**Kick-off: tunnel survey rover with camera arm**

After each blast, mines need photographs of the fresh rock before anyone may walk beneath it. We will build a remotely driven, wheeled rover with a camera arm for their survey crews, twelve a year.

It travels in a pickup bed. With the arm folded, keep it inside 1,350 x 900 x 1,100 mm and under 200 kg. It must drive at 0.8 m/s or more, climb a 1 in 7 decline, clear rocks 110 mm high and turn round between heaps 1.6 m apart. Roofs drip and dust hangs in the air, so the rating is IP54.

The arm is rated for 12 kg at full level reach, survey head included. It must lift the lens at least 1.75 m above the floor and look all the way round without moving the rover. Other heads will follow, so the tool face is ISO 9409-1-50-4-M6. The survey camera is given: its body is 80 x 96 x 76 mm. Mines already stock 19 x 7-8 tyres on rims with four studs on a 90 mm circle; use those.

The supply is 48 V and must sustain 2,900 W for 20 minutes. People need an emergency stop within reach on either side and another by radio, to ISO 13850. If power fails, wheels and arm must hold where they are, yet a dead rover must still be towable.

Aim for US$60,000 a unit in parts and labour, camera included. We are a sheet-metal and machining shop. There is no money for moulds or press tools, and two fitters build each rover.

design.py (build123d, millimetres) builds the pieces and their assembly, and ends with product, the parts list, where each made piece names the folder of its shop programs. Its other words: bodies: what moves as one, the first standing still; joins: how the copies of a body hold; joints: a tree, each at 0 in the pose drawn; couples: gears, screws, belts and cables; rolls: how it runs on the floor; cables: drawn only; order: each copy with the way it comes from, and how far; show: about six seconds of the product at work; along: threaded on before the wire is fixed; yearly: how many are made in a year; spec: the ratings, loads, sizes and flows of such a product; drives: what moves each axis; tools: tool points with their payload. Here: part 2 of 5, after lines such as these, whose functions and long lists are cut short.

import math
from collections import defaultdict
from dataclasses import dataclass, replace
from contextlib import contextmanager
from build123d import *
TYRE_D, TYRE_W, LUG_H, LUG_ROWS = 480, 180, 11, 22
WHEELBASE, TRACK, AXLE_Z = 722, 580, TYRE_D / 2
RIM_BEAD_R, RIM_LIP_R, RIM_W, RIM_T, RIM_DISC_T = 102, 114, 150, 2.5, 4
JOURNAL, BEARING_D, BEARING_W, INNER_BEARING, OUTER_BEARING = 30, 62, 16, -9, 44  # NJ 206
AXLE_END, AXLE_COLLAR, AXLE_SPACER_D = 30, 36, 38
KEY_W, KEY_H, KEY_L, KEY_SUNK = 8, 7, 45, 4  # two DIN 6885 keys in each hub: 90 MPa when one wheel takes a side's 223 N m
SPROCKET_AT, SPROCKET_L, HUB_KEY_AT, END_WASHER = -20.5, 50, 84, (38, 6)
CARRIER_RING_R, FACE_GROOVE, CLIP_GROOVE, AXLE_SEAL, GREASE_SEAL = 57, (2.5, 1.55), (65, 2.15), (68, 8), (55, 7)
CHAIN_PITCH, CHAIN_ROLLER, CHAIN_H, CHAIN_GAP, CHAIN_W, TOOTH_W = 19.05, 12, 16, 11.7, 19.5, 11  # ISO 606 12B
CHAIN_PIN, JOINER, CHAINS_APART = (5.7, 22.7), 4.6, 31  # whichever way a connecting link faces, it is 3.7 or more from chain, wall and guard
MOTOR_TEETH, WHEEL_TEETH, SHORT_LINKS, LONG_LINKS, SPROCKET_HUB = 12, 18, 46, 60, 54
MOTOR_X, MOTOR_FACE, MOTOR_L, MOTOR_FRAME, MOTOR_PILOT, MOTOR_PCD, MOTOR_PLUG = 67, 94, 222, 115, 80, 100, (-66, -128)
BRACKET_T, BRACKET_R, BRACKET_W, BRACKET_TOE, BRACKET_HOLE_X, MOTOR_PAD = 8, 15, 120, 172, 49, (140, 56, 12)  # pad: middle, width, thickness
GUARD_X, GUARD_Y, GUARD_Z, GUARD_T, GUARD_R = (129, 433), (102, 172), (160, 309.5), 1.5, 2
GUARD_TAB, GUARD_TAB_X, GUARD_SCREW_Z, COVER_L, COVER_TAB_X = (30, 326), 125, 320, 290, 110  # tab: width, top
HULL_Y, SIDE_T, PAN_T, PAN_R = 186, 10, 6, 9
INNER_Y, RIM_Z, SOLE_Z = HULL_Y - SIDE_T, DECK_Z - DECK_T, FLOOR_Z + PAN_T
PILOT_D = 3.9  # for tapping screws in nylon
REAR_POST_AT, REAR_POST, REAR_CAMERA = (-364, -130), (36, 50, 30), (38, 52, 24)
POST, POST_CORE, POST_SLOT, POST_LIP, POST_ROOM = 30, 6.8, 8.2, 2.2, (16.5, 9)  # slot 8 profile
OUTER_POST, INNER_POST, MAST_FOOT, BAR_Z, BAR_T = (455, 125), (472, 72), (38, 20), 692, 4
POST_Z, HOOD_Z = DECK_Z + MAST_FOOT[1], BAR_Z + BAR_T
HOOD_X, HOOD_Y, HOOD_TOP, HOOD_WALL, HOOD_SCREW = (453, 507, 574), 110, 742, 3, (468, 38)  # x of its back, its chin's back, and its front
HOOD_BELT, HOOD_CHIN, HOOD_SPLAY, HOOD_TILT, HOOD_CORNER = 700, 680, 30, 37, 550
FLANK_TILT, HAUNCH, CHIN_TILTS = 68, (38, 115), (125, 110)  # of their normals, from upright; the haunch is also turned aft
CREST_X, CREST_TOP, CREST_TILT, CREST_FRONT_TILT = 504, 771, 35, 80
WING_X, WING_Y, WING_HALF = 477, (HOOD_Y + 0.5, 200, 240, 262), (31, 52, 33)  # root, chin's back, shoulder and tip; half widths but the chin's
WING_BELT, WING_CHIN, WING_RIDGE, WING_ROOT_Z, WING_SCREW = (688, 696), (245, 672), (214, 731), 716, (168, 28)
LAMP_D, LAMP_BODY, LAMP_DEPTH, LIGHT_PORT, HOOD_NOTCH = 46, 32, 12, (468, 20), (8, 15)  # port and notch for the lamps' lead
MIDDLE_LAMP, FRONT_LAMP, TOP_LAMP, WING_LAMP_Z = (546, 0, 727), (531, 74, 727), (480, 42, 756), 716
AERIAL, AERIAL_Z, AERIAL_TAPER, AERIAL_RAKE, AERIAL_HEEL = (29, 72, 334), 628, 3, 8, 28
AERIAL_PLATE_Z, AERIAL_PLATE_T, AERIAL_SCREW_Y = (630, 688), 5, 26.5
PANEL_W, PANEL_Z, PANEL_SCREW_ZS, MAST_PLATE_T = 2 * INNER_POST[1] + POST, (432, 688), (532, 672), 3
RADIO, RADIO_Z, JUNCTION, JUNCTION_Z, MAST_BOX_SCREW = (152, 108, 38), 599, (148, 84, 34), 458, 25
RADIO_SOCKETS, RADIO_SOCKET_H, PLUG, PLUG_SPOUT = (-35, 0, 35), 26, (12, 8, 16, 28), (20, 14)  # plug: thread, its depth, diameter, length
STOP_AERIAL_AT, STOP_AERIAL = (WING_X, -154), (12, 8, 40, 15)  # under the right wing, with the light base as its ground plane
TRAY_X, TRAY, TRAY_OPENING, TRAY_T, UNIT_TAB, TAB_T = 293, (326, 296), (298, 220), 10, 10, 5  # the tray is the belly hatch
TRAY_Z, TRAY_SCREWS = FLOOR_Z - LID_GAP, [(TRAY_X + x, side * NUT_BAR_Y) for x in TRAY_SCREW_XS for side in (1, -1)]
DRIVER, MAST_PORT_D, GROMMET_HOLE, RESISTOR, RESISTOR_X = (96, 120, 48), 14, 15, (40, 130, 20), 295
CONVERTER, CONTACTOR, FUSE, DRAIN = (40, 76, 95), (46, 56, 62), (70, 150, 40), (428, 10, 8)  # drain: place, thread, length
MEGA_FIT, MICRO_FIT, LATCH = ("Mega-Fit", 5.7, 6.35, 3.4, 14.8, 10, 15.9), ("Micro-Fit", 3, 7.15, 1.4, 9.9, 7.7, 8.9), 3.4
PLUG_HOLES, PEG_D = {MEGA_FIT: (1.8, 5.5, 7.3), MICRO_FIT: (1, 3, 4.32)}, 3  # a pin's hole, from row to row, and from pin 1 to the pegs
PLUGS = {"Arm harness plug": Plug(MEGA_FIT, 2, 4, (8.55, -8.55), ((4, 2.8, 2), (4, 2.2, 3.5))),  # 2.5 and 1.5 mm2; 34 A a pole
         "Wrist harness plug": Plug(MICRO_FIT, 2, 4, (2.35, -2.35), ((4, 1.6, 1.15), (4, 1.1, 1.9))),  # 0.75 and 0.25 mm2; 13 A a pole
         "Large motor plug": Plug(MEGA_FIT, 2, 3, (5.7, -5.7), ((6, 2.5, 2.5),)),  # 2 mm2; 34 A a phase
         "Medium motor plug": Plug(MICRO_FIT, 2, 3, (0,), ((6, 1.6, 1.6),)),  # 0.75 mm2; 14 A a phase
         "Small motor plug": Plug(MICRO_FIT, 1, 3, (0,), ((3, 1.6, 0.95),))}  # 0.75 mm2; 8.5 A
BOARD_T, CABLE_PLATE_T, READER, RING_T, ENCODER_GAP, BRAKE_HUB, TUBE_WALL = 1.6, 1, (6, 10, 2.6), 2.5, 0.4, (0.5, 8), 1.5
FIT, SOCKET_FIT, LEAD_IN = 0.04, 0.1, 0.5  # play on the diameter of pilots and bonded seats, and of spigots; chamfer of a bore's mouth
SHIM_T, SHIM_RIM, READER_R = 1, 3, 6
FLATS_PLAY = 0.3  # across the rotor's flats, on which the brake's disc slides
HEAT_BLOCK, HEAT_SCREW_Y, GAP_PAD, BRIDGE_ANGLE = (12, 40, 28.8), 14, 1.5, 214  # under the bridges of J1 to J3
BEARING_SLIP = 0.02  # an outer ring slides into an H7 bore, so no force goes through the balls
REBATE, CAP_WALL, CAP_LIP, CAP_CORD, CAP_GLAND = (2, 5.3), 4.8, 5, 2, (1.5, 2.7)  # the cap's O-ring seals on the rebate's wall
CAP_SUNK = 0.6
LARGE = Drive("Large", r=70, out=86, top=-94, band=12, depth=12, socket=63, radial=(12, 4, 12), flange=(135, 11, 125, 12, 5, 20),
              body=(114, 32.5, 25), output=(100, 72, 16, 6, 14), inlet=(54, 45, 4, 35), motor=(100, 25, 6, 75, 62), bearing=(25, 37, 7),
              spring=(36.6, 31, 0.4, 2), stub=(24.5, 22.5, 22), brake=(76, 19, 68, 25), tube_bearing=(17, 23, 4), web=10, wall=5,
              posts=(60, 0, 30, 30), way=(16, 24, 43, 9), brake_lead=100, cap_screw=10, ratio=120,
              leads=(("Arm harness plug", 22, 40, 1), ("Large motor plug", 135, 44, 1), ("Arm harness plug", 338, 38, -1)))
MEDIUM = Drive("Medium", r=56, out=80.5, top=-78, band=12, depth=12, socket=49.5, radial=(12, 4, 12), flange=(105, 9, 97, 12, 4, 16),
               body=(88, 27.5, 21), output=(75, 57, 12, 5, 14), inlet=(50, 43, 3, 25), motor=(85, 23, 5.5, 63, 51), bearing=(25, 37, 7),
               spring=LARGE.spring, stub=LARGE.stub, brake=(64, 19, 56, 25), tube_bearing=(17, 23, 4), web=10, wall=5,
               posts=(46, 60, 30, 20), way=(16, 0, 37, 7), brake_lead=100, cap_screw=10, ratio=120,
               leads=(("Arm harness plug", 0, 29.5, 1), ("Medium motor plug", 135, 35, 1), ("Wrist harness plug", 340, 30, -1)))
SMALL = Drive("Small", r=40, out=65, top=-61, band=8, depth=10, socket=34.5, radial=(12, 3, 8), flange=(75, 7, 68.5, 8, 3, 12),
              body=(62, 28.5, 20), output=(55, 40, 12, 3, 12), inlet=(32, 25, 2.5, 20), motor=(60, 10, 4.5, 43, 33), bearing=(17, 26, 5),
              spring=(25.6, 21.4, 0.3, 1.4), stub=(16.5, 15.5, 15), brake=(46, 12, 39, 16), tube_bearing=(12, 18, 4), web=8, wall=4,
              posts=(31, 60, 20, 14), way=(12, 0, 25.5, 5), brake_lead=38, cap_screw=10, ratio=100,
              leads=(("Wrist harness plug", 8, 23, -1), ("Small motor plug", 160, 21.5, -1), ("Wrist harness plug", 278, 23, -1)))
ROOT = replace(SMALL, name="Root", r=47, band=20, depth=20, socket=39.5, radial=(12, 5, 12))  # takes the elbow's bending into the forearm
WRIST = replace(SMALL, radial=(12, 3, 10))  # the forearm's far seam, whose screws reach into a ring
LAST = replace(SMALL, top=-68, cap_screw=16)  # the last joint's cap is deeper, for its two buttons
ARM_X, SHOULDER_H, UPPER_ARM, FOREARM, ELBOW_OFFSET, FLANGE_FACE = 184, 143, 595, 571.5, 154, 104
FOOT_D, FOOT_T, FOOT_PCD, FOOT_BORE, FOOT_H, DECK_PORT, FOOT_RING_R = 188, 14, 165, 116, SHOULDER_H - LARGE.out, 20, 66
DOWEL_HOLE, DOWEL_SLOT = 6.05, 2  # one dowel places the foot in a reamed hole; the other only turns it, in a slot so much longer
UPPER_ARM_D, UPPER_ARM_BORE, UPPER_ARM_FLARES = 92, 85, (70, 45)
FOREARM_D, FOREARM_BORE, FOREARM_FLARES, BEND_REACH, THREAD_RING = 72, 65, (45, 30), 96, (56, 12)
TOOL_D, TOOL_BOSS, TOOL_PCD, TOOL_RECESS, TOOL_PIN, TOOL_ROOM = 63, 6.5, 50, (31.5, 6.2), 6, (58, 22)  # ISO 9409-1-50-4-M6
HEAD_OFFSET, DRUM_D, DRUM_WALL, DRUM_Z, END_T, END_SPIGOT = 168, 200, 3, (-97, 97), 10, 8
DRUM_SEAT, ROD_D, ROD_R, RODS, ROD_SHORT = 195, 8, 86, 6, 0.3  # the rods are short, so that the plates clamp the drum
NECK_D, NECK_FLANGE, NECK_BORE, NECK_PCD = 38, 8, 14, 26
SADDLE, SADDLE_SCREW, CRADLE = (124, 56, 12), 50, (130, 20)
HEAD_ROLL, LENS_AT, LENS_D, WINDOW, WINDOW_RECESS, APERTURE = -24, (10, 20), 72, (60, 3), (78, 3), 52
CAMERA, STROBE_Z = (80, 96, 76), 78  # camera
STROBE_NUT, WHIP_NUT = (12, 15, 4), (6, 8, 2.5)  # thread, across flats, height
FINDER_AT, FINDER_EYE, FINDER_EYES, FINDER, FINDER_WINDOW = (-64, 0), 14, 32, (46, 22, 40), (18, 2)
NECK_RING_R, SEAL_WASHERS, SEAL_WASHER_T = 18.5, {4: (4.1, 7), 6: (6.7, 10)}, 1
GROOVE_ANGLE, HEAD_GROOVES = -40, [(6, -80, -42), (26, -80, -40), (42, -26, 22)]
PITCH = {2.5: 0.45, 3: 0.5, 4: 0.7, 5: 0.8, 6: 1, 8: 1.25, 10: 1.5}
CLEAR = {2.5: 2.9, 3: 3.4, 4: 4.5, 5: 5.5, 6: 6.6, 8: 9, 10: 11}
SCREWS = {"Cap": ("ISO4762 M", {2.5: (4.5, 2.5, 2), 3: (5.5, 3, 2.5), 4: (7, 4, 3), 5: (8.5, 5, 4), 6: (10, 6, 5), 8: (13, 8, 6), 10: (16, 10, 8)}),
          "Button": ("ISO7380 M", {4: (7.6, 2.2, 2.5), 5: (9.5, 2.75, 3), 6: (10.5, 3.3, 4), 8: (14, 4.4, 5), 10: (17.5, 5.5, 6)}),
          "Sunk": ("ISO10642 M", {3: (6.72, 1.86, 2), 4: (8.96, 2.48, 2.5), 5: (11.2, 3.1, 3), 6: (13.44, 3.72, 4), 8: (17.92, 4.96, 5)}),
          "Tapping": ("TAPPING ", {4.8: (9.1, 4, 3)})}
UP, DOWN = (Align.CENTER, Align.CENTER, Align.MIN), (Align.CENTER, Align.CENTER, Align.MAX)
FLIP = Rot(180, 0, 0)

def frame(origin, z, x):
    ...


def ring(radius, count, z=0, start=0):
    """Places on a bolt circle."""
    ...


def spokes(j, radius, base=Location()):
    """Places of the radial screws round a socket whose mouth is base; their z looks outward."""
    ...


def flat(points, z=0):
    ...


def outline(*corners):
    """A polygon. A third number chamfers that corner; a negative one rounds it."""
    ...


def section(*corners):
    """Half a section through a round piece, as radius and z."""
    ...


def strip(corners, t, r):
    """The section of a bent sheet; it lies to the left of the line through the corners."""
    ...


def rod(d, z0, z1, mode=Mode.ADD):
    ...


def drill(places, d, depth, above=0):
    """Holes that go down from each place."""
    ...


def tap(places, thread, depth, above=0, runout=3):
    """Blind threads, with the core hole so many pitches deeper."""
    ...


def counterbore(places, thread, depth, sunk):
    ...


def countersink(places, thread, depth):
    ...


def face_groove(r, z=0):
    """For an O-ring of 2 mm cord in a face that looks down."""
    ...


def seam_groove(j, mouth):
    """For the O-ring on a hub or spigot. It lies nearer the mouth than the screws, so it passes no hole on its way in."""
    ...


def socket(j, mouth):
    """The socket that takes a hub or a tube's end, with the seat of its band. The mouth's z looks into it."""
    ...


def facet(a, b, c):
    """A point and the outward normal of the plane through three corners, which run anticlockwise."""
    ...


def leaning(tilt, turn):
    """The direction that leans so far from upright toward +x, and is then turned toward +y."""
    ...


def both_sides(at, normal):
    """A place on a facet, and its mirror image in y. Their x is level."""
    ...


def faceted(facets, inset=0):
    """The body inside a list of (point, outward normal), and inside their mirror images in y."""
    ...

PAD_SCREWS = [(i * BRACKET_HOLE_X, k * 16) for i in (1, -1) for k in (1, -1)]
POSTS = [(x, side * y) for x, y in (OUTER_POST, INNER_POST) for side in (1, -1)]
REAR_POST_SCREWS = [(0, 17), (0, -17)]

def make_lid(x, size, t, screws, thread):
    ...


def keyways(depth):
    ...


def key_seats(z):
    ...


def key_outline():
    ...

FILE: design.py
def make_tyre():
    r, w, bead, pitch = TYRE_D / 2, TYRE_W / 2, RIM_W / 2 - 5, 360 / LUG_ROWS
    kerb_rib = [(189, w - 2.5), (190, w), (194, w - 0.6), (195, w - 4)]
    carcass = [(RIM_BEAD_R, bead), (RIM_LIP_R + 1, bead), (135, w - 4, -25), (166, w + 0.4, -90), *kerb_rib, (r - 28, w - 11), (r - 18, w - 24),
               (r - 13, 48), (r - LUG_H, 22)]
    air = [(RIM_BEAD_R - 5, bead - 10), (118, bead - 10), (140, w - 14), (175, w - 9), (r - 36, w - 17), (r - 24, w - 32), (r - LUG_H - 8, 22)]
    crown = [(r - 40, w - 14), (r - 37, w - 3), (r - 21, w - 3), (r - 9, w - 16), (r - 3, 50), (r, 22)]
    bar = [(-14, -7), (6, -12), (30, 34), (32, 52), (12, 52), (8, 36)]  # lugs, as distance round the tread and across it
    block = [(-14, 59), (22, 59), (28, 100), (-8, 100)]
    carcass, air, crown = [Rot(0, 0, 90) * section(*half, *[(c[0], -c[1], *c[2:]) for c in half[::-1]]) for half in (carcass, air, crown)]
    lugs = []
    for side, shift in ((1, 0), (-1, pitch / 2)):
        for shape in (bar, block):
            with BuildPart() as lug:
                revolve(crown, Axis.Z)
                extrude(Plane.YZ.offset(150) * outline(*[(u, side * v) for u, v in shape]), 100, mode=Mode.INTERSECT)
            lugs += [Rot(0, 0, shift + k * pitch) * lug.part for k in range(LUG_ROWS)]
    with BuildPart() as tyre:
        revolve(carcass, Axis.Z)
        add(lugs)
        revolve(air, Axis.Z, mode=Mode.SUBTRACT)
    return tyre.part


# ---------------------------------------------------------------- chain drive

MOTOR = frame((MOTOR_X, MOTOR_FACE, AXLE_Z), (0, 1, 0), (1, 0, 0))
WHEEL_ROW = (SPROCKET_L - CHAINS_APART) / 2  # from the hub's end: turned round, the same sprocket takes the other chain
OUTER_ROW = SPROCKET_L - TOOTH_W / 2
MOTOR_SPROCKET = HULL_Y + SPROCKET_AT - WHEEL_ROW - OUTER_ROW - MOTOR_FACE
# Span, links and plane. The long chain runs outside, past the end of the other side's motor.
CHAINS = [(WHEELBASE / 2 - MOTOR_X, SHORT_LINKS, OUTER_ROW - CHAINS_APART), (WHEELBASE / 2 + MOTOR_X, LONG_LINKS, OUTER_ROW)]


def pitch_radius(teeth):
    return CHAIN_PITCH / 2 / math.sin(math.pi / teeth)


def make_motor_bracket():
    foot, top = SOLE_Z + MOTOR_PAD[2] - AXLE_Z, MOTOR_FRAME / 2
    with BuildPart() as bracket:  # z along the motor's shaft, y down
        extrude(Plane.YZ * strip([(-top, 0), (-foot, 0), (-foot, BRACKET_TOE - MOTOR_FACE)], BRACKET_T, BRACKET_R), BRACKET_W / 2, both=True)
        drill([Pos(0, 0, BRACKET_T)], MOTOR_PILOT + 0.4, BRACKET_T)
        drill(ring(MOTOR_PCD / 2, 4, BRACKET_T, 45), CLEAR[10], BRACKET_T)
        drill(bracket_feet(), CLEAR[8], BRACKET_T)
    return bracket.part


def bracket_feet():
    y = AXLE_Z - SOLE_Z - MOTOR_PAD[2] - BRACKET_T
    return [frame((x, y, MOTOR_PAD[0] + z - MOTOR_FACE), (0, -1, 0), (1, 0, 0)) for x, z in PAD_SCREWS]


def make_gearmotor():
    with BuildPart() as case:
        rod(MOTOR_FRAME, -95, 0)  # gearbox
        rod(MOTOR_PILOT, 0, 4)
        with BuildSketch(Plane.XY.offset(-95)):  # motor
            RectangleRounded(110, 110, 22)
        extrude(amount=-82)
        rod(98, -MOTOR_L, -177)  # brake and encoder
        with Locations((0, MOTOR_PLUG[0], MOTOR_PLUG[1])):  # angled socket
            Box(28, 24, 44, align=DOWN)
        drill(ring(MOTOR_PCD / 2, 4, 0, 45), 10, 16)
        rod(40, -30, 4, Mode.SUBTRACT)
    return case.part


def make_gearmotor_shaft():
    end = MOTOR_SPROCKET + SPROCKET_L - 0.5
    with BuildPart() as shaft:
        rod(39.9, -29.9, MOTOR_SPROCKET)
        rod(AXLE_END - 0.03, MOTOR_SPROCKET, end)
        drill([Pos(0, 0, end)], 8, 22)
        for seat in key_seats(MOTOR_SPROCKET + SPROCKET_L / 2):
            extrude(seat * key_outline(), KEY_H, mode=Mode.SUBTRACT)
    return shaft.part


def make_sprocket(teeth, rows):
    r, seat = pitch_radius(teeth), CHAIN_ROLLER / 2 + 0.1
    with BuildPart() as sprocket:
        for z in rows:
            with BuildSketch(Plane.XY.offset(z - TOOTH_W / 2)):
                Circle(r + 5)
                with PolarLocations(r, teeth):
                    Circle(seat, mode=Mode.SUBTRACT)
                    Polygon((-2.5, -seat + 0.7), (6, -seat - 4), (6, seat + 4), (-2.5, seat - 0.7), align=None, mode=Mode.SUBTRACT)
            extrude(amount=TOOTH_W)
        rod(SPROCKET_HUB, 0, SPROCKET_L)
        rod(AXLE_END, 0, SPROCKET_L, Mode.SUBTRACT)
        keyways(3 * SPROCKET_L)
    return sprocket.part


def chain_slope(span):
    return math.asin((pitch_radius(WHEEL_TEETH) - pitch_radius(MOTOR_TEETH)) / span)


def make_chain(span, links):
    """From the motor's sprocket at the origin to a wheel's at x = span."""
    small, large, slope = pitch_radius(MOTOR_TEETH), pitch_radius(WHEEL_TEETH), chain_slope(span)
    wrap = MOTOR_TEETH * (0.25 - slope / math.tau)
    run = links / 2 - wrap - WHEEL_TEETH * (0.25 + slope / math.tau)  # links in each run; they are drawn straight, without their sag
    pins = []
    for k in range(links // 2 + 1):
        if k <= wrap:
            pins.append(Vector(-small, 0).rotate(Axis.Z, -k * 360 / MOTOR_TEETH))
        elif k <= wrap + run:
            pins.append(Vector((k - wrap) / run * span * math.cos(slope), small).rotate(Axis.Z, math.degrees(slope)))
        else:
            pins.append(Vector(span, 0) + Vector(large, 0).rotate(Axis.Z, (links // 2 - k) * 360 / WHEEL_TEETH))
    pins += [Vector(p.X, -p.Y) for p in pins[-2:0:-1]]
    plates = [Location((a + b) / 2, (0, 0, math.degrees(math.atan2(b.Y - a.Y, b.X - a.X)))) for a, b in zip(pins, pins[1:] + pins[:1])]
    with BuildPart() as chain:
        with BuildSketch(Plane.XY.offset(CHAIN_GAP / 2)):  # inner and outer plates as one
            with Locations(*pins):
                Circle(CHAIN_H / 2)
            with Locations(*plates):
                Rectangle(CHAIN_PITCH, 11)
        extrude(amount=(CHAIN_W - CHAIN_GAP) / 2)
        mirror(about=Plane.XY)
        with Locations(*pins):
            Cylinder(CHAIN_ROLLER / 2, CHAIN_GAP)
            Cylinder(CHAIN_PIN[0] / 2, CHAIN_PIN[1])
        with BuildSketch(Plane(plates[MOTOR_TEETH // 2]).offset(CHAIN_W / 2)):  # connecting link: its longer pins and clip as one
            SlotCenterToCenter(CHAIN_PITCH, 9)
        extrude(amount=(CHAIN_PIN[1] - CHAIN_W) / 2 + JOINER)
    return chain.part


def make_guard(length, tab_x, top, skirt=None):
    """A lid over the chains, hung from the side plate by two tabs. A skirt walls them off from the wiring."""
    (inner, outer), (tab_w, tab_top), under = GUARD_Y, GUARD_TAB, top - GUARD_T
    with BuildPart() as guard:
        edge = [(inner + GUARD_T, skirt), (inner + GUARD_T, under)] if skirt else [(inner, under)]
        extrude(Plane.YZ * strip([*edge, (outer, under)], GUARD_T, GUARD_R), length / 2, both=True)
        for x in (tab_x, -tab_x):
            extrude(Plane.YZ.offset(x) * strip([(outer, under), (INNER_Y, under), (INNER_Y, tab_top)], GUARD_T, GUARD_R), tab_w / 2, both=True)
            drill([Pos(x, INNER_Y - GUARD_T, GUARD_SCREW_Z) * Rot(90, 0, 0)], CLEAR[5], GUARD_T)
    return guard.part


def make_chain_guard():
    return make_guard(GUARD_X[1] - GUARD_X[0], GUARD_TAB_X, GUARD_Z[1], GUARD_Z[0])


def make_chain_cover():  # lies on two guards, over the motor's sprocket and the place where the chains are closed
    return make_guard(COVER_L, COVER_TAB_X, GUARD_Z[1] + GUARD_T)


# ---------------------------------------------------------------- mast

def make_mast_post():
    half, (room, depth) = POST / 2, POST_ROOM
    slot = [(half + 1, POST_SLOT / 2), (half - POST_LIP, POST_SLOT / 2), (half - POST_LIP, room / 2), (half - 5, room / 2),
            (half - depth, POST_SLOT / 2)]
    with BuildPart() as post:
        with BuildSketch():
            RectangleRounded(POST, POST, 2)
            with PolarLocations(0, 4):
                add(outline(*slot, *[(x, -y) for x, y in slot[::-1]]), mode=Mode.SUBTRACT)
            Circle(POST_CORE / 2, mode=Mode.SUBTRACT)
        extrude(amount=BAR_Z - POST_Z)
        drill([FLIP, Pos(0, 0, BAR_Z - POST_Z)], 8, 22)
    return post.part


def make_mast_foot():
    """Under the left pair of posts; turned over, under the right."""
    (x0, y1), (x1, y0), half, high = OUTER_POST, INNER_POST, MAST_FOOT[0] / 2, MAST_FOOT[1]
    back, front = x0 - half, x1 + POST / 2
    with BuildPart() as foot:
        with BuildSketch():
            with Locations(((back + front) / 2, (y0 + y1) / 2)):
                RectangleRounded(front - back, y1 - y0 + 2 * half, 2)
        extrude(amount=high)
        drill(flat([OUTER_POST, INNER_POST], high), CLEAR[8], high)
    return foot.part


AERIAL_FACE = frame((INNER_POST[0] - POST / 2 - AERIAL_PLATE_T, -INNER_POST[1], 0), (1, 0, 0), (0, 1, 0))  # behind the right inner post
PANEL_FACE = frame((INNER_POST[0] + POST / 2, 0, 0), (1, 0, 0), (0, 1, 0))
AERIAL_SCREWS = [(side * AERIAL_SCREW_Y, sum(AERIAL_PLATE_Z) / 2) for side in (1, -1)]
AERIAL_PLATE_SCREWS = [(0, AERIAL_PLATE_Z[0] + 11), (0, AERIAL_PLATE_Z[1] - 11)]
PANEL_SCREWS = [(side * INNER_POST[1], z) for z in PANEL_SCREW_ZS for side in (1, -1)]
MAST_BOX_SCREWS = [(side * MAST_BOX_SCREW, z) for z in (RADIO_Z, JUNCTION_Z) for side in (1, -1)]
RADIO_PLUGS = [PANEL_FACE * frame((x, RADIO_Z - RADIO[1] / 2, MAST_PLATE_T + RADIO_SOCKET_H), (0, -1, 0), (0, 0, -1)) for x in RADIO_SOCKETS]
MAST_PORTS = [(0, JUNCTION_Z), (LIGHT_PORT[1], JUNCTION_Z + 26)] + [(x, RADIO_Z - RADIO[1] / 2 - PLUG_SPOUT[0]) for x in RADIO_SOCKETS]


def make_mast_plate(width, zs, t, screws):
    with BuildPart() as plate:
        with BuildSketch():
            with Locations((0, sum(zs) / 2)):
                RectangleRounded(width, zs[1] - zs[0], 3)
        extrude(amount=t)
        drill(flat(screws, t), CLEAR[5], t)
    return plate.part


def make_aerial_plate():
    with BuildPart() as plate:
        add(make_mast_plate(AERIAL[1], AERIAL_PLATE_Z, AERIAL_PLATE_T, AERIAL_SCREWS))
        countersink([place * FLIP for place in flat(AERIAL_PLATE_SCREWS)], 5, AERIAL_PLATE_T)
    return plate.part


def make_mast_panel():
    with BuildPart() as panel:
        add(make_mast_plate(PANEL_W, PANEL_Z, MAST_PLATE_T, PANEL_SCREWS + MAST_BOX_SCREWS))
        drill(flat(MAST_PORTS, MAST_PLATE_T), MAST_PORT_D, MAST_PLATE_T)
    return panel.part


# The light bar is a hood in the middle and a wing at each end. A wing's own x runs outward.
LAMP_FACETS = [(MIDDLE_LAMP, leaning(HOOD_TILT, 0)), (FRONT_LAMP, leaning(HOOD_TILT, HOOD_SPLAY)), (TOP_LAMP, leaning(CREST_TILT, 90))]
HOOD_LAMPS = [place for lamp in LAMP_FACETS for place in both_sides(*lamp)]
HOOD_SCREWS = [(HOOD_SCREW[0], side * HOOD_SCREW[1]) for side in (1, -1)]
WINGS = [Pos(WING_X, 0) * Rot(0, 0, turn) for turn in (90, -90)]
WING_SCREWS = [(WING_SCREW[0], side * WING_SCREW[1]) for side in (1, -1)]
WING_SLOPE = (WING_Y[3] - WING_RIDGE[0]) / (WING_RIDGE[1] - WING_BELT[1])
WING_FACET = ((WING_Y[3] - WING_SLOPE * (WING_LAMP_Z - WING_BELT[1]), 0, WING_LAMP_Z), (1, 0, WING_SLOPE))
WING_LAMP = both_sides(*WING_FACET)[0]
LIGHT_SCREWS = flat(HOOD_SCREWS) + [wing * place for wing in WINGS for place in flat(WING_SCREWS)]


def make_light_base():
    (root, end, shoulder, _), (narrow, wide, _), (back, front, _) = WING_Y, WING_HALF, HOOD_X
    reach = round(narrow + (wide - narrow) * (end - root) / (shoulder - root))
    half = [(back, HOOD_Y, -1), (OUTER_POST[0] - POST / 2, HOOD_Y, -2), (WING_X - reach, end, -2), (WING_X + reach, end, -2), (front, HOOD_Y)]
    with BuildPart() as base:
        extrude(outline(*half, *[(c[0], -c[1], *c[2:]) for c in half[::-1]]), BAR_T)
        drill(flat(POSTS, BAR_T), CLEAR[8], BAR_T)
        drill([place * Pos(0, 0, BAR_T) for place in LIGHT_SCREWS], CLEAR[5], BAR_T)
        drill([Pos(*LIGHT_PORT, BAR_T)], GROMMET_HOLE, BAR_T)
        drill([Pos(*STOP_AERIAL_AT, BAR_T)], STOP_AERIAL[0], BAR_T)  # M12 x 1
    return base.part


def make_pod(bodies, edge, screws, lamps, notches):
    """A faceted shell. Up to x = edge it stands open on the light base; beyond, its chin hangs lower and has a floor."""
    under = (Align.MAX, Align.CENTER, Align.MAX)
    with BuildPart() as hollow:
        for facets in bodies:
            add(faceted(facets, HOOD_WALL))
        with Locations((edge + 0.5 + HOOD_WALL, 0, HOOD_Z)):
            Box(300, 300, 100, align=under, mode=Mode.SUBTRACT)
        drill([place * FLIP for place in flat(screws, HOOD_Z)], 12, CREST_TOP - HOOD_Z)  # bosses
    floor = hollow.faces().sort_by(Axis.Z)[0].center()
    with BuildPart() as pod:
        for facets in bodies:
            add(faceted(facets))
        with Locations((edge + 0.5, 0, HOOD_Z)):
            Box(300, 300, 100, align=under, mode=Mode.SUBTRACT)
        add(hollow.part, mode=Mode.SUBTRACT)
        drill(lamps, LAMP_BODY + 0.4, LAMP_DEPTH + 1)
        drill([place * FLIP for place in flat(screws, HOOD_Z)], PILOT_D, 15)
        drill([Pos(edge + 12, 0, floor.Z)], 4, HOOD_WALL)  # drain
        with Locations(*notches):  # for the lamps' lead
            Box(3 * HOOD_WALL, *HOOD_NOTCH, align=UP, mode=Mode.SUBTRACT)
    return pod.part


def make_light_hood():
    (back, edge, front), corner = HOOD_X, (HOOD_CORNER, HOOD_Y, HOOD_BELT)
    rear = ((back, 0, 0), (-1, 0, 0))
    body = [rear, ((0, 0, HOOD_TOP), (0, 0, 1)), ((0, 0, HOOD_CHIN), (0, 0, -1)), *LAMP_FACETS[:2],
            ((front, 0, 0), (1, 0, 0)), ((0, HOOD_Y, 0), (0, 1, 0)), (corner, leaning(90, HOOD_SPLAY)),  # belt
            ((0, HOOD_Y, WING_ROOT_Z), leaning(FLANK_TILT, 90)), ((back, HOOD_Y, WING_ROOT_Z - 8), leaning(*HAUNCH)),
            ((front, 0, HOOD_BELT), leaning(CHIN_TILTS[0], 0)), (corner, leaning(CHIN_TILTS[0], HOOD_SPLAY)),
            ((0, HOOD_Y, HOOD_Z), leaning(CHIN_TILTS[1], 90))]
    crest = [rear, ((0, 0, CREST_TOP), (0, 0, 1)), ((0, 0, HOOD_TOP - 12), (0, 0, -1)), LAMP_FACETS[2],
             ((CREST_X, 0, CREST_TOP), leaning(CREST_FRONT_TILT, 0))]
    notches = [Pos(WING_X, side * HOOD_Y, HOOD_Z) * Rot(0, 0, 90) for side in (1, -1)]
    return make_pod([body, crest], edge, HOOD_SCREWS, HOOD_LAMPS, notches)


def make_hood_wing():
    (root, edge, shoulder, tip), (narrow, wide, end), (low, high) = WING_Y, WING_HALF, WING_BELT
    ridge, chin = (WING_RIDGE[0], end, WING_RIDGE[1]), (WING_CHIN[0], end, WING_CHIN[1])
    facets = [((root, 0, 0), (-1, 0, 0)), ((tip, 0, 0), (1, 0, 0)), (chin, (0, 0, -1)), WING_FACET,
              (ridge, (WING_ROOT_Z - ridge[2], 0, ridge[0] - root)),  # top
              ((root, narrow, 0), (narrow - wide, shoulder - root, 0)), ((tip, end, 0), (wide - end, tip - shoulder, 0)),  # belt
              facet((tip, end, high), (shoulder, wide, high), ridge), facet((shoulder, wide, high), (root, narrow, HOOD_Z + 12), ridge),
              (chin, (low - chin[2], 0, chin[0] - tip)), facet((shoulder, wide, low), (tip, end, low), chin)]
    return make_pod([facets], edge, WING_SCREWS, [WING_LAMP], [Pos(root, 0, HOOD_Z)])


def make_rear_post():
    with BuildPart() as post:
        with BuildSketch():
            RectangleRounded(*REAR_POST[:2], 3)
        extrude(amount=REAR_POST[2])
        drill(flat(REAR_POST_SCREWS, REAR_POST[2]), CLEAR[4], REAR_POST[2])
        drill([Pos(0, 0, REAR_POST[2])], 20, REAR_POST[2])
    return post.part


def make_tray():  # carries the battery
    with BuildPart() as tray:
        add(make_lid(TRAY_X, TRAY, TRAY_T, TRAY_SCREWS, 6))
        countersink([place * FLIP for place in flat(TRAY_SCREWS)], 6, TRAY_T)
        tap([Pos(TRAY_X + x, y, TRAY_T) for x, y in BATTERY_SCREWS], 5, 7.3, runout=1.5)
        drill([Pos(DRAIN[0], 0, TRAY_T)], DRAIN[1], TRAY_T)  # M10 x 1
    return tray.part


# ---------------------------------------------------------------- arm joints: one set of pieces for each size

def port_mouth(j):
    return frame((j.port, 0, 0), (-1, 0, 0), (0, 0, 1))


def post_places(j, z):
    return [place * FLIP for place in ring(j.posts[0], 3, z, j.posts[1])]


def brake_places(j, z):
    return [place * FLIP for place in ring(j.brake[2] / 2, 3, z, 30)]


def lead_hole(j):
    return ring(j.way[2], 1, j.floor, j.leads[1][1])[0]


def heat_block_place(j):
    return ring(j.block_r, 1, j.floor, BRIDGE_ANGLE)[0] * FLIP


def heat_screws(z=0):
    return flat([(0, HEAT_SCREW_Y), (0, -HEAT_SCREW_Y)], z)


def board_notches(j):
    """Angle and diameter of the notches in the board's rim for the port's harness, the motor's leads and the brake's."""
    return [(angle, math.ceil(4 * PLUGS[plug].bundle + 1)) for plug, angle, *_ in j.leads[:2]] + [(j.brake_lead, 5)]


def plug_lines(j):
    """For port, motor and tube: the plug, its place on the board's open face, and the corner that its cores run straight to.
    Each lies flat along a chord, so the cap needs no room for an upright plug or the bend over it."""
    lines = []
    for k, (name, angle, chord, side) in enumerate(j.leads):
        plug = PLUGS[name]
        r = j.board_r - plug.bundle if k < 2 else 1.3 * chord
        ahead = plug.bend + 1 if k < 2 else 2.2 * plug.bend
        corner = Vector(r, 0, j.board - BOARD_T).rotate(Axis.Z, angle)
        way = Vector(1, 0).rotate(Axis.Z, angle - side * math.degrees(math.asin(chord / r)))
        lines.append((name, frame(corner - way * ahead, (0, 0, -1), way), corner - Vector(0, 0, plug.high / 2)))
    return lines


def housing_skin(j, spare):
    """Barrel and side port with the blend between them, longer at all three ends."""
    with BuildPart() as skin:
        with Locations(Rot(0, 0, 180)):
            rod(2 * j.r, j.tail - spare, j.nose + spare)
        with Locations(Rot(0, 90, 0)):
            Cylinder(j.r - 1, j.port + spare, align=UP)
        fillet([e for e in skin.edges() if e.geom_type not in (GeomType.CIRCLE, GeomType.LINE)], j.r / 8)
    return skin.part


def housing_bores(j):
    """Diameter and lower end of each bore from the output end inward."""
    return [(j.flange[0], j.seat), (j.body[0], j.shaft_top + 5), (j.motor[0] + FIT, j.stack_foot), (j.motor[0] - 3, j.web_top),
            (j.bearing_seat, j.floor)]  # the rotor's bearing floats in a plain bore

def housing_mouths(j):
    """Diameter and height of the bores that something is fitted into from the output end: seal, reducer, stator and bearing."""
    bores = housing_bores(j)
    return [(j.seal_seat, j.nose)] + [(bores[k][0], bores[k - 1][1]) for k in (1, 2, 4)]


def lead_in(d, mouth):
    """The chamfer of a bore that goes down from mouth."""
    revolve(mouth * section((0, 0), (d / 2 + LEAD_IN, 0), (d / 2 - LEAD_IN, -2 * LEAD_IN), (0, -2 * LEAD_IN)), Axis(mouth), mode=Mode.SUBTRACT)


def cable_slot(j):
    """In the port's floor, as seen from its mouth: from the port's axis to the hole into the rear chamber."""
    return (0, 0), (j.slot_end, j.way[1])


def make_housing(j):
    _, _, pcd, count, thread, length = j.flange
    mouth, (start, end) = port_mouth(j), cable_slot(j)
    with BuildPart() as housing:
        add(housing_skin(j, 10))
        rod(4 * j.r, j.tail, j.nose, Mode.INTERSECT)
        for d, z in housing_bores(j):
            rod(d, z, j.nose, Mode.SUBTRACT)
        rod(j.seal_seat, j.seal, j.nose, Mode.SUBTRACT)
        for d, z in housing_mouths(j):
            lead_in(d, Pos(0, 0, z))
        rod(2 * j.chamber, j.tail, j.floor, Mode.SUBTRACT)
        rod(2 * (j.r - REBATE[0]), j.tail, j.tail + REBATE[1], Mode.SUBTRACT)
        lead_in(2 * (j.r - REBATE[0]), Pos(0, 0, j.tail) * FLIP)
        socket(j, mouth)
        with BuildSketch(Plane(mouth).offset(j.depth)):
            SlotCenterPoint((Vector(start) + Vector(end)) / 2, end, j.way[0])
        extrude(amount=j.port - j.depth - j.motor[0] / 2 - 3, mode=Mode.SUBTRACT)
        drill([mouth * Pos(*end) * FLIP], j.way[0], j.port - j.chamber + 10)
        tap(ring(pcd / 2, count, j.seat, 180 / count), thread, length - j.flange[1] + 2 * PITCH[thread])
        tap(post_places(j, j.floor), 3, 7)
        drill(brake_places(j, j.floor), 3, j.web)
        drill([lead_hole(j) * FLIP], j.way[3], j.web)
        if j.r > SMALL.r:
            tap([heat_block_place(j) * place for place in heat_screws()], 4, 7.6, runout=2)
    return housing.part


def make_cap(j):
    edge, lip, room = j.r / 9, j.r - REBATE[0] - 0.25, j.r - CAP_WALL
    near, far = [j.tail + (CAP_LIP + side * CAP_GLAND[1]) / 2 for side in (-1, 1)]
    with BuildPart() as cap:
        revolve(section((0, j.top), (j.r, j.top, -edge), (j.r, j.tail), (lip, j.tail), (lip, near), (j.cap_ring / 2, near), (j.cap_ring / 2, far),
                        (lip, far), (lip, j.tail + CAP_LIP, 0.3), (room, j.tail + CAP_LIP), (room, j.top + 2.5, -edge / 2), (0, j.top + 2.5)), Axis.Z)
        with Locations(*post_places(j, j.plate - CABLE_PLATE_T)):
            Cylinder(4.5, j.plate - CABLE_PLATE_T - j.top - 2, align=UP)
        face = j.posts[0] - 6
        inside = 0 if j == LAST else face - 1.5  # a sunk face round the buttons, or a ring
        revolve(section((face, j.top), (inside, j.top), (inside, j.top + CAP_SUNK), (face, j.top + CAP_SUNK)), Axis.Z, mode=Mode.SUBTRACT)
        countersink(post_places(j, j.top), 3, j.plate - j.top)
        if j == LAST:
            drill([place * FLIP for place in ring(8, 2, j.top)], 8.2, 3)
    return cap.part


def make_band(j):
    with BuildPart() as band:  # its bore is 2 mm under its seat
        rod(2 * j.r, 0, j.band_seat - 0.2)
        rod(j.band_bore, 0, j.band_seat, Mode.SUBTRACT)
    return band.part


def make_hub(j):
    _, pcd, count, thread, _ = j.output
    r, top, seat, bore = j.socket - SOCKET_FIT / 2, j.out + j.depth, j.tube / 2, j.tube / 2 - TUBE_WALL
    with BuildPart() as hub:
        revolve(section((seat, j.out - 2, 0.4), (j.pilot / 2 - FIT / 2, j.out - 2, 0.4), (j.pilot / 2 - FIT / 2, j.out), (r, j.out, 0.4),
                        (r, top, 0.8), (bore, top, j.depth / 2 - 1), (bore, j.tube_top), (seat, j.tube_top)), Axis.Z)
        seam_groove(j, Pos(0, 0, j.out))
        face_groove(j.hub_ring, j.out)
        counterbore(ring(pcd / 2, count, top), thread, j.depth, thread + 0.5)
        tap(spokes(j, r, Pos(0, 0, j.out)), j.radial[1], j.radial[2] - 2, 1)
    return hub.part


def tube_end(j):
    return j.board - BOARD_T - READER[2] - ENCODER_GAP - RING_T


def make_cable_tube(j):  # bonded in the hub, and a slip fit in a bearing in the rotor, so that it draws out with the hub
    r, neck, bore, low = (j.tube - FIT) / 2, (j.tube - 1 - FIT) / 2, j.tube / 2 - TUBE_WALL, tube_end(j)
    shoulder = low + RING_T + SHIM_T
    with BuildPart() as tube:  # both mouths are chamfered, for the cables
        revolve(section((bore, low, 0.4), (neck, low, 0.3), (neck, shoulder), (r, shoulder), (r, j.tube_top), (bore, j.tube_top, 0.4)), Axis.Z)
    return tube.part


def rotor_screws(j):
    _, pcd, thread, length = j.inlet
    return [place * FLIP for place in ring(pcd / 2, 4, j.shaft_top + 1.5 * thread - length, 45)]


def make_rotor_shaft(j):
    inlet, pcd, thread, length = j.inlet
    bore, seat, journal, collar = j.tube / 2 + 0.5, j.motor[4] / 2 - FIT / 2, j.bearing[0] / 2 + 0.005, max(inlet, j.motor[4]) / 2 + 2
    foot, end, tail, neck = j.stack_foot - 2, j.board + READER[2] + ENCODER_GAP, (j.stub[0] - FIT) / 2, (j.stub[2] - FIT) / 2
    shoulder, bearing_top = end + RING_T + SHIM_T, j.bearing_at + j.bearing[2]
    nest, nest_top = (j.tube_bearing[1] + BEARING_SLIP) / 2, j.tube_seat + j.tube_bearing[2] + 1  # for the cable tube's bearing
    with BuildPart() as shaft:
        revolve(section((bore, end), (neck, end, 0.3), (neck, shoulder), (tail, shoulder), (tail, j.bearing_at - 1), (journal, j.bearing_at - 0.3),
                        (journal, bearing_top), (journal + 1.2, bearing_top), (journal + 1.2, foot), (seat, foot, 0.5), (seat, j.stack_top + 2),
                        (collar, j.stack_top + 2),
                        (collar, j.shaft_top + 3), (inlet / 2 + FIT / 2, j.shaft_top + 3, 0.4), (inlet / 2 + FIT / 2, j.shaft_top),
                        (nest + LEAD_IN, j.shaft_top), (nest + LEAD_IN, nest_top), (nest, nest_top - 1), (nest, j.tube_seat),
                        (nest - 1, j.tube_seat), (nest - 1, j.tube_seat - 0.5), (bore, j.tube_seat - 0.5)), Axis.Z)
        counterbore([place * FLIP for place in ring(pcd / 2, 4, foot, 45)], thread, j.shaft_top - foot, rotor_screws(j)[0].position.Z - foot)
        with Locations(*ring((j.stub[1] - FLATS_PLAY) / 2, 2, j.floor - BRAKE_HUB[0])):  # the brake's disc slides on two flats
            Box(2, j.stub[0], j.posts[2], align=(Align.MIN, Align.CENTER, Align.MAX), mode=Mode.SUBTRACT)
    return shaft.part


def make_board(j):
    with BuildPart() as board:
        rod(2 * j.board_r, 0, BOARD_T)
        for angle, d in board_notches(j):
            drill(ring(j.board_r, 1, BOARD_T, -angle), d, BOARD_T)
        rod(j.tube + 2, 0, BOARD_T, Mode.SUBTRACT)
        drill(ring(j.posts[0], 3, BOARD_T, -j.posts[1]), 3.2, BOARD_T)
        for name, place, _ in plug_lines(j):
            plug = PLUGS[name]
            (_, pitch, *_, reach, behind), (d, row, peg) = plug.series, PLUG_HOLES[plug.series]
            first = FLIP * Pos(0, 0, -j.board) * place * Pos(-reach - behind, 0)
            drill([first * Pos(-row * i, pitch * (k - (plug.columns - 1) / 2)) for i in range(plug.rows) for k in range(plug.columns)], d, BOARD_T)
            drill([first * Pos(peg, y) for y in plug.pegs], PEG_D, BOARD_T)
    return board.part


def make_cable_plate(j):
    with BuildPart() as plate:
        with BuildSketch():
            Circle(j.tube + 2)
            with PolarLocations(j.posts[0] / 2, 3, j.posts[1]):
                SlotCenterToCenter(j.posts[0], 7)
            Circle(j.tube - 2, mode=Mode.SUBTRACT)
            with PolarLocations(j.posts[0] - 9, 3, j.posts[1]):  # for cable ties
                SlotOverall(5, 2, mode=Mode.SUBTRACT)
        extrude(amount=CABLE_PLATE_T)
        drill(ring(j.posts[0], 3, CABLE_PLATE_T, j.posts[1]), CLEAR[3], CABLE_PLATE_T)
    return plate.part


def make_reducer_case(j):  # circular spline, flange and the outer ring of the crossed roller bearing
    (flange, t, pcd, count, thread, _), (body, depth, _) = j.flange, j.body
    low, cup, shaft = j.seat - depth, body / 2 - 6, j.tube / 2 + 5.3
    with BuildPart() as case:
        revolve(section((shaft, low), (body / 2 - 0.02, low, 0.8), (body / 2 - 0.02, j.seat), (flange / 2 - 0.2, j.seat),
                        (flange / 2 - 0.2, j.seat + t),
                        (body / 2 - 0.5, j.seat + t), (body / 2 - 0.5, j.seal - 0.5), (j.output[0] / 2 + 0.05, j.seal - 0.5),
                        (j.output[0] / 2 + 0.05, j.seat + 2),
                        (cup + 1, j.seat + 2), (cup + 1, low + 14), (cup + 0.05, low + 14), (cup + 0.05, low + 4), (shaft, low + 4)), Axis.Z)
        drill(ring(pcd / 2, count, j.seat + t, 180 / count), CLEAR[thread], t)
    return case.part


def make_reducer_output(j):  # flexspline and the inner ring
    d, pcd, count, thread, _ = j.output
    low, cup, bore = j.seat - j.body[1] + 4.5, j.body[0] / 2 - 6, j.tube / 2 + 1
    with BuildPart() as output:
        revolve(section((cup - 0.8, low), (cup, low), (cup, j.seat + 2.1), (d / 2, j.seat + 2.1), (d / 2, j.out, 0.5), (j.pilot / 2, j.out),
                        (j.pilot / 2, j.out - 2.5),
                        (bore, j.out - 2.5), (bore, j.seat + 1), (cup - 0.8, j.seat + 1)), Axis.Z)
        drill(ring(pcd / 2, count, j.out), thread, 2 * thread + 1)
    return output.part


def make_reducer_input(j):  # wave generator on its hollow shaft
    d, pcd, thread, _ = j.inlet
    low, cam, bore, shaft = j.seat - j.body[1], j.body[0] / 2 - 6.85, j.tube / 2 + 1, j.tube / 2 + 5.25
    with BuildPart() as wave:
        revolve(section((bore, j.shaft_top), (d / 2, j.shaft_top, 0.4), (d / 2, low - 0.4), (shaft, low - 0.4), (shaft, low + 5), (cam, low + 5),
                        (cam, low + 14),
                        (shaft, low + 14), (shaft, j.seat + 0.5), (bore, j.seat + 0.5)), Axis.Z)
        drill([place * FLIP for place in ring(pcd / 2, 4, j.shaft_top, 45)], thread, 6.6)
    return wave.part


def make_stator(j):
    d, stack, winding, bore, _ = j.motor
    with BuildPart() as stator:
        revolve(section((bore / 2 + 1.3, j.stack_foot - winding, 1.2), (d / 2 - 2, j.stack_foot - winding, 1.2), (d / 2 - 2, j.stack_foot),
                        (d / 2, j.stack_foot),
                        (d / 2, j.stack_top), (d / 2 - 2, j.stack_top), (d / 2 - 2, j.stack_top + winding, 1.2),
                        (bore / 2 + 1.3, j.stack_top + winding, 1.2),
                        (bore / 2 + 1.3, j.stack_top), (bore / 2, j.stack_top), (bore / 2, j.stack_foot), (bore / 2 + 1.3, j.stack_foot)), Axis.Z)
        with Locations(*ring((d + bore) / 4, 18, j.stack_top + 1.5, 5)):  # between the coils
            Box((d - bore) / 2, 1, winding, align=UP, mode=Mode.SUBTRACT)
    return stator.part


def make_magnet_ring(j):
    return make_sleeve(j.motor[4], j.motor[3] - 1.2, j.motor[1] + 4)


def make_brake(j):
    d, t, _, _ = j.brake
    with BuildPart() as brake:
        rod(d, -t, 0)
        rod(j.bearing[0] + 4, -t, 0, Mode.SUBTRACT)
        rod(d - 13, -4.5, -1.5, Mode.SUBTRACT)
        drill(brake_places(j, -t), CLEAR[3], t)
    return brake.part


def make_brake_disc(j):
    with BuildPart() as disc:
        rod(j.bearing[0] + 3.6, -BRAKE_HUB[1], -BRAKE_HUB[0])
        rod(j.brake[0] - 14, -4.4, -1.6)
        with BuildSketch():
            Circle(j.stub[0] / 2)
            Rectangle(j.stub[1], j.stub[0] + 2, mode=Mode.INTERSECT)
        extrude(amount=-BRAKE_HUB[1], mode=Mode.SUBTRACT)
    return disc.part


def make_encoder_ring(j, bore):
    return make_sleeve(bore, j.tube + 16, RING_T)


def make_shim(seat):  # a pack of DIN 988 rings, at its middle thickness
    return make_sleeve(seat + 0.1, seat + 2 * SHIM_RIM, SHIM_T)


def make_wave_washer(j):  # pressed between the brake's back and the rotor bearing's outer ring, and drawn 0.1 into each
    d, bore, t, high = j.spring
    turns, swing = [math.radians(10 * k) for k in range(36)], (high - t) / 2 + 0.1
    rims = [Edge.make_spline([(r * math.cos(a), r * math.sin(a), (high - t) / 2 + swing * math.cos(3 * a)) for a in turns], periodic=True)
            for r in (bore / 2, d / 2)]
    with BuildPart() as washer:
        extrude(Face.make_surface_from_curves(*rims), t, dir=(0, 0, 1))
    return washer.part


def make_heat_block():  # leads a bridge's heat into the housing's web
    with BuildPart() as block:
        Box(*HEAT_BLOCK, align=UP)
        countersink(heat_screws(HEAT_BLOCK[2]), 4, HEAT_BLOCK[2])
    return block.part


def make_gap_pad():  # squeezed by a fifth between block and board
    with BuildPart() as pad:
        Box(*HEAT_BLOCK[:2], GAP_PAD, align=UP)
    return pad.part


def make_board_plug(name):  # the cores leave at x = 0. Header and plug are drawn as one, without their pins
    plug = PLUGS[name]
    _, pitch, _, _, header, reach, _ = plug.series
    back = (Align.MAX, Align.CENTER, Align.MIN)
    with BuildPart() as pair:
        with Locations((-reach, 0, 0)):
            Box(header, plug.width, plug.high, align=back)
        with Locations((0, 0, 0.5)):
            Box(reach, plug.width - 3, plug.high - 0.5, align=back)
        with Locations((-1, 0, plug.high)):
            Box(reach + 3, pitch, LATCH, align=back)
    return pair.part


def make_output_seal(j):  # narrower than the standard series, as sold for such reducers
    return make_seal(j.output[0], j.seal_seat, j.nose - j.seal)


def make_cap_o_ring(j):
    return make_o_ring(j.cap_ring, CAP_CORD)


def make_standoff(length):
    with BuildPart() as standoff:
        with BuildSketch():
            RegularPolygon(5.5 / 2, 6, major_radius=False, rotation=30)
        extrude(amount=length)
        rod(3, -6, 0)
        drill([Pos(0, 0, length)], 3, 8)
    return standoff.part


# ---------------------------------------------------------------- arm links

FOOT_MOUTH = Pos(0, 0, FOOT_H) * FLIP
UPPER_ARM_L = UPPER_ARM - LARGE.port - MEDIUM.port
FOREARM_L = FOREARM - BEND_REACH - SMALL.port
BEND_RISE = ELBOW_OFFSET - MEDIUM.out
BEND_MOUTH = frame((BEND_REACH, 0, BEND_RISE), (-1, 0, 0), (0, 0, 1))
TOOL_L = FLANGE_FACE - SMALL.out
TOOL_FITTINGS = [place * Rot(0, 90, 0) for place in ring(SMALL.r, 2, 17, 0)]


def make_foot():
    j = LARGE
    with BuildPart() as foot:
        revolve(section((FOOT_BORE / 2, 0, 0.5), (FOOT_D / 2, 0, 0.5), (FOOT_D / 2, FOOT_T, 2), (j.r + 2, FOOT_T, -2), (j.r, FOOT_H - j.band),
                        (j.r, FOOT_H), (FOOT_BORE / 2, FOOT_H)), Axis.Z)
        socket(j, FOOT_MOUTH)
        face_groove(FOOT_RING_R)
        drill(ring(FOOT_PCD / 2, 4, FOOT_T, 45), CLEAR[8], FOOT_T)
        drill([Pos(0, -FOOT_PCD / 2, FOOT_T)], DOWEL_HOLE, FOOT_T)
        with BuildSketch():
            with Locations((0, FOOT_PCD / 2)):
                SlotCenterToCenter(DOWEL_SLOT, DOWEL_HOLE, rotation=90)
        extrude(amount=FOOT_T, mode=Mode.SUBTRACT)
    return foot.part


def make_link(a, b, length, d, bore, flares, wide_bore):
    """A tube that flares to a spigot at each end; z runs from shoulder to shoulder."""
    near, far = a.socket - SOCKET_FIT / 2, b.socket - SOCKET_FIT / 2
    inside = [(bore / 2, flares[0] + 5), (wide_bore / 2, 3), (wide_bore / 2, 0.5 - a.depth)] if wide_bore > bore else [(bore / 2, 0.5 - a.depth)]
    with BuildPart() as link:
        revolve(section((near, 0.5 - a.depth, 0.6), (near, 0), (a.r, 0), (a.r, 8, -8), (d / 2, flares[0], -60), (d / 2, length - flares[1], -60),
                        (b.r, length - 8, -8),
                        (b.r, length), (far, length), (far, length + b.depth - 0.5, 0.6), (bore / 2, length + b.depth - 0.5), *inside), Axis.Z)
        seam_groove(b, Pos(0, 0, length))
        if a != ROOT:  # that seam is bonded
            seam_groove(a, FLIP)
        drill(spokes(a, near, FLIP), a.radial[1], near - wide_bore / 2 + 1, 1)
        drill(spokes(b, far, Pos(0, 0, length)), b.radial[1], far - bore / 2 + 1, 1)
    return link.part


def make_upper_arm():
    return make_link(LARGE, MEDIUM, UPPER_ARM_L, UPPER_ARM_D, UPPER_ARM_BORE, UPPER_ARM_FLARES, 2 * LARGE.socket - 16)


def make_forearm():
    with BuildPart() as forearm:
        add(make_link(ROOT, WRIST, FOREARM_L, FOREARM_D, FOREARM_BORE, FOREARM_FLARES, FOREARM_BORE))
        drill(spokes(WRIST, WRIST.socket, Pos(0, 0, FOREARM_L)), CLEAR[3], WRIST.socket - FOREARM_BORE / 2 + 1)
    return forearm.part


THREAD_RING_SCREWS = spokes(WRIST, (FOREARM_BORE - FIT) / 2)


def make_thread_ring():  # bonded into the forearm's thin far end
    (bore, length), r, top = THREAD_RING, (FOREARM_BORE - FIT) / 2, WRIST.depth - 0.5
    with BuildPart() as insert:
        revolve(section((bore / 2, top - length), (r, top - length, 0.5), (r, top), (bore / 2, top)), Axis.Z)
        drill(THREAD_RING_SCREWS, WRIST.radial[1], r - bore / 2 + 1, 1)
    return insert.part


def bend_rings(walls):
    """Round sections of the elbow, from the joint's socket to the forearm's, so far under its skin."""
    x, z, rings = BEND_REACH - ROOT.band, MEDIUM.band, []
    for k, wall in enumerate(walls):
        turn = math.pi / 2 * k / (len(walls) - 1)
        inner, outer = [Vector(x - (x - side * MEDIUM.r) * math.cos(turn), 0, z + (BEND_RISE - side * ROOT.r - z) * math.sin(turn))
                        for side in (1, -1)]
        plane = Plane((inner + outer) / 2, x_dir=inner - outer, z_dir=(inner - outer).cross(Vector(0, 1, 0)))
        rings.append(Face(Wire.make_circle((inner - outer).length / 2 - wall, plane)))
    return rings


BEND_WALLS = (10, 7.5, 6, 6, 6, 8, 11)


def make_elbow():
    with BuildPart() as elbow:
        loft(bend_rings([0] * len(BEND_WALLS)))
        loft(bend_rings(BEND_WALLS), mode=Mode.SUBTRACT)
        for j, mouth in ((MEDIUM, Location()), (ROOT, BEND_MOUTH)):
            with Locations(mouth):
                Cylinder(j.r + 1, j.band, align=UP)
            socket(j, mouth)
    return elbow.part


def make_tool_flange():
    j, (recess, recess_depth), (room, room_top) = SMALL, TOOL_RECESS, TOOL_ROOM
    with BuildPart() as flange:
        revolve(section((j.socket, 0, 0.5), (j.r, 0, 0.4), (j.r, TOOL_L - TOOL_BOSS, 2), (TOOL_D / 2, TOOL_L - TOOL_BOSS), (TOOL_D / 2, TOOL_L, 1),
                        (recess / 2, TOOL_L, 1), (recess / 2, TOOL_L - recess_depth), (NECK_BORE / 2 + 3, TOOL_L - recess_depth),
                        (NECK_BORE / 2 + 3, room_top),
                        (room / 2, room_top), (room / 2, j.depth), (j.socket, j.depth)), Axis.Z)
        countersink(spokes(j, j.r)[::2], j.radial[1], j.r - j.socket + 1)
        tap(ring(TOOL_PCD / 2, 4, TOOL_L, 45), 6, 10)
        drill(ring(TOOL_PCD / 2, 1, TOOL_L), TOOL_PIN, recess_depth)
        drill(TOOL_FITTINGS, 8, j.r - room / 2 + 1)
    return flange.part


# ---------------------------------------------------------------- head

DRUM_BORE = DRUM_D / 2 - DRUM_WALL
SADDLE_X = DRUM_D / 2 + SADDLE[2]
NECK_L = HEAD_OFFSET - SADDLE_X
CRADLE_X = math.sqrt(DRUM_BORE ** 2 - (CRADLE[1] / 2) ** 2)
OUTWARD = Rot(0, 90, 0)
SADDLE_SCREWS = [Pos(SADDLE_X, 0, side * SADDLE_SCREW) * OUTWARD for side in (1, -1)]
CAMERA_SCREWS = [Pos(CAMERA[0] / 2 + 8, 0, side * 24) * OUTWARD for side in (1, -1)]
STROBE, WHIP = [Rot(0, 0, HEAD_ROLL) * Pos(0, side * DRUM_D / 2, STROBE_Z) * Rot(-90 * side, 0, 0) for side in (1, -1)]
FINDER_PLACE = Pos(*FINDER_AT) * Rot(0, 0, 90)


def make_neck():
    with BuildPart() as neck:
        pilot = TOOL_RECESS[0] / 2 - FIT / 2
        revolve(section((NECK_BORE / 2, -4), (pilot, -4, 0.5), (pilot, 0), (TOOL_D / 2, 0, 0.5), (TOOL_D / 2, NECK_FLANGE, 1),
                        (NECK_D / 2, NECK_FLANGE),
                        (NECK_D / 2, NECK_L + 2, 0.5), (NECK_BORE / 2, NECK_L + 2)), Axis.Z)
        drill(ring(TOOL_PCD / 2, 4, NECK_FLANGE, 45), CLEAR[6], NECK_FLANGE)
        drill(ring(TOOL_PCD / 2, 1, NECK_FLANGE), TOOL_PIN + 0.05, NECK_FLANGE)
        tap(ring(NECK_PCD / 2, 4, NECK_L + 2), 4, 10)
        face_groove(NECK_RING_R)
    return neck.part


def make_saddle():
    length, width, t = SADDLE
    with BuildPart() as saddle:  # z toward the drum, x along it
        with BuildSketch():
            RectangleRounded(length, width, 10)
        extrude(amount=t + 6)
        with Locations((0, 0, SADDLE_X)):
            Cylinder(DRUM_D / 2, length, rotation=(0, 90, 0), mode=Mode.SUBTRACT)
        rod(NECK_D + 0.2, 0, 2, Mode.SUBTRACT)
        rod(NECK_BORE, 0, t + 6, Mode.SUBTRACT)
        counterbore(ring(NECK_PCD / 2, 4, t + 6), 4, t + 6, 11)
        drill(flat([(SADDLE_SCREW, 0), (-SADDLE_SCREW, 0)], t + 6), CLEAR[6], t + 6)
    return saddle.part


def make_drum():
    (back, front), seat, depth = DRUM_Z, DRUM_SEAT / 2, END_SPIGOT + 1
    with BuildPart() as drum:
        revolve(section((seat, back, 0.8), (DRUM_D / 2, back), (DRUM_D / 2, front), (seat, front, 0.8), (seat, front - depth),
                        (DRUM_BORE, front - depth),
                        (DRUM_BORE, back + depth), (seat, back + depth)), Axis.Z)
        drill(SADDLE_SCREWS, CLEAR[6], SADDLE[2] + 5)
        drill([Pos(DRUM_D / 2, 0, 0) * OUTWARD], NECK_BORE, 5)
        drill([STROBE], STROBE_NUT[0] + 0.2, 5)
        drill([WHIP], WHIP_NUT[0] + 0.2, 5)
    return drum.part


END_GROOVE = (DRUM_SEAT / 2 - 1.5, 2.5, 5.2)  # radius and both sides of the groove for a 2 mm cord


def make_end_plate():
    spigot, (groove, near, far) = DRUM_SEAT / 2 - 0.1, END_GROOVE
    with BuildPart() as plate:  # z = 0 lies on the drum's end
        revolve(section((0, 0), (spigot - 6, 0), (spigot - 6, -END_SPIGOT), (spigot, -END_SPIGOT, 0.8), (spigot, 0), (DRUM_D / 2, 0),
                        (DRUM_D / 2, END_T, 2), (0, END_T)), Axis.Z)
        revolve(section((groove, -near), (DRUM_D / 2, -near), (DRUM_D / 2, -far), (groove, -far)), Axis.Z, mode=Mode.SUBTRACT)
        drill(ring(ROD_R, RODS, END_T, 30), CLEAR[4], END_T)
    return plate.part


def finder_places(reach, z):
    return [FINDER_PLACE * Pos(side * reach, 0, z) for side in (1, -1)]


def make_lens_plate():
    lens = [Pos(*LENS_AT, END_T)]
    with BuildPart() as plate:
        add(make_end_plate())
        drill(lens, *WINDOW_RECESS)
        drill(lens, WINDOW[0] + 0.2, WINDOW_RECESS[1] + WINDOW[1])
        drill(lens, APERTURE, END_T)
        drill(finder_places(FINDER_EYES / 2, END_T), FINDER_EYE, END_T)
        drill(finder_places(FINDER_EYES / 2, END_T), FINDER_WINDOW[0] + 0.2, FINDER_WINDOW[1] + 0.5)
        tap([place * FLIP for place in finder_places(FINDER[0] / 2 + 4, 0)], 3, 6)
        with BuildSketch(Plane.XY.offset(END_T).rotated((0, 0, GROOVE_ANGLE))):
            for x, y0, y1 in HEAD_GROOVES:
                SlotCenterPoint((x, (y0 + y1) / 2), (x, y1), 4)
        extrude(amount=-1.5, mode=Mode.SUBTRACT)
    return plate.part


def make_tie_rod():
    with BuildPart() as tie:
        rod(ROD_D, DRUM_Z[0], DRUM_Z[1] - ROD_SHORT)
        tap([Pos(0, 0, DRUM_Z[1] - ROD_SHORT), Pos(0, 0, DRUM_Z[0]) * FLIP], 4, 12)
    return tie.part


def make_cradle():
    length, t = CRADLE
    seat, foot = CAMERA[0] / 2, CRADLE_X
    half = [(seat, 38, -3), (foot - 16, length / 2, -3), (foot, length / 2, -3), (foot, 36), (seat + 8, 32, -3)]
    with BuildPart() as cradle:
        extrude(Plane.XZ * outline(*half, *[(c[0], -c[1], *c[2:]) for c in half[::-1]]), t / 2, both=True)
        drill(CAMERA_SCREWS, CLEAR[5], 8)
        tap([Pos(foot - SADDLE_X, 0, 0) * place for place in SADDLE_SCREWS], 6, 12)
    return cradle.part


# ---------------------------------------------------------------- bought parts

def make_screw(kind, d, length):
    head, high, key = SCREWS[kind][1][d]
    tip = [(0, -length), (d / 2, -length, d / 9)]
    shapes = {"Cap": [(d / 2, 0), (head / 2, 0), (head / 2, high, d / 10), (0, high)],
              "Button": [(d / 2, 0), (head / 2, 0), (head / 2, high / 6), (head / 2.6, high * 0.65), (key * 0.65, high), (0, high)],
              "Sunk": [(d / 2, -high), (head / 2, 0), (0, 0)],
              "Tapping": [(d / 2, 0), (head / 2, 0), (head / 2, high, 1.5), (0, high)]}
    with BuildPart() as screw:
        revolve(section(*tip, *shapes[kind]), Axis.Z)
        with BuildSketch(Plane.XY.offset(0 if kind == "Sunk" else high)):
            RegularPolygon(key / 2, 6, major_radius=False)
        extrude(amount=-0.55 * high, mode=Mode.SUBTRACT)
    return screw.part


def make_sleeve(bore, d, length):
    """A washer, or one ring of a bearing."""
    with BuildPart() as sleeve:
        rod(d, 0, length)
        rod(bore, 0, length, Mode.SUBTRACT)
    return sleeve.part


def make_bearing_ring(size, outer):
    bore, d, width = size
    split_d = bore + 0.32 * (d - bore)
    return make_sleeve(split_d + 0.1, d, width) if outer else make_sleeve(bore, split_d, width)


def make_ball_bearing_ring(size, outer):  # the row of balls is drawn as one with the outer ring
    bore, d, width = size
    with BuildPart() as race:
        add(make_bearing_ring(size, outer))
        with Locations((0, 0, width / 2)):
            Torus((bore + d) / 4, (d - bore) / 8 - 0.05 * outer, mode=Mode.ADD if outer else Mode.SUBTRACT)
    return race.part


def make_seal(bore, d, width):
    with BuildPart() as seal:
        revolve(section((d / 2, 0), (d / 2, width), (bore / 2, width), (bore / 2, width - 1), (bore / 2 + 1, width - 2), (bore / 2, 1.5),
                        (bore / 2 + 1.2, 0.6),
                        (bore / 2 + 2.5, width - 1.8), (d / 2 - 1.8, width - 1.8), (d / 2 - 1.8, 0)), Axis.Z)
    return seal.part


def make_o_ring(bore, cord):
    with BuildPart() as o_ring:
        Torus((bore + cord) / 2, cord / 2)
    return o_ring.part


def make_circlip():
    with BuildPart() as clip:
        rod(CLIP_GROOVE[0] - 0.05, 0, 2)
        rod(BEARING_D - 7, 0, 2, Mode.SUBTRACT)
        with Locations((0, -BEARING_D / 2, 0)):
            Box(12, 12, 5, mode=Mode.SUBTRACT)
    return clip.part


def make_key():
    with BuildPart() as key:
        extrude(key_outline(), KEY_H)
    return key.part


def make_dowel(d, length):
    with BuildPart() as pin:
        revolve(section((0, 0), (d / 2, 0, 0.6), (d / 2, length, 0.6), (0, length)), Axis.Z)
    return pin.part
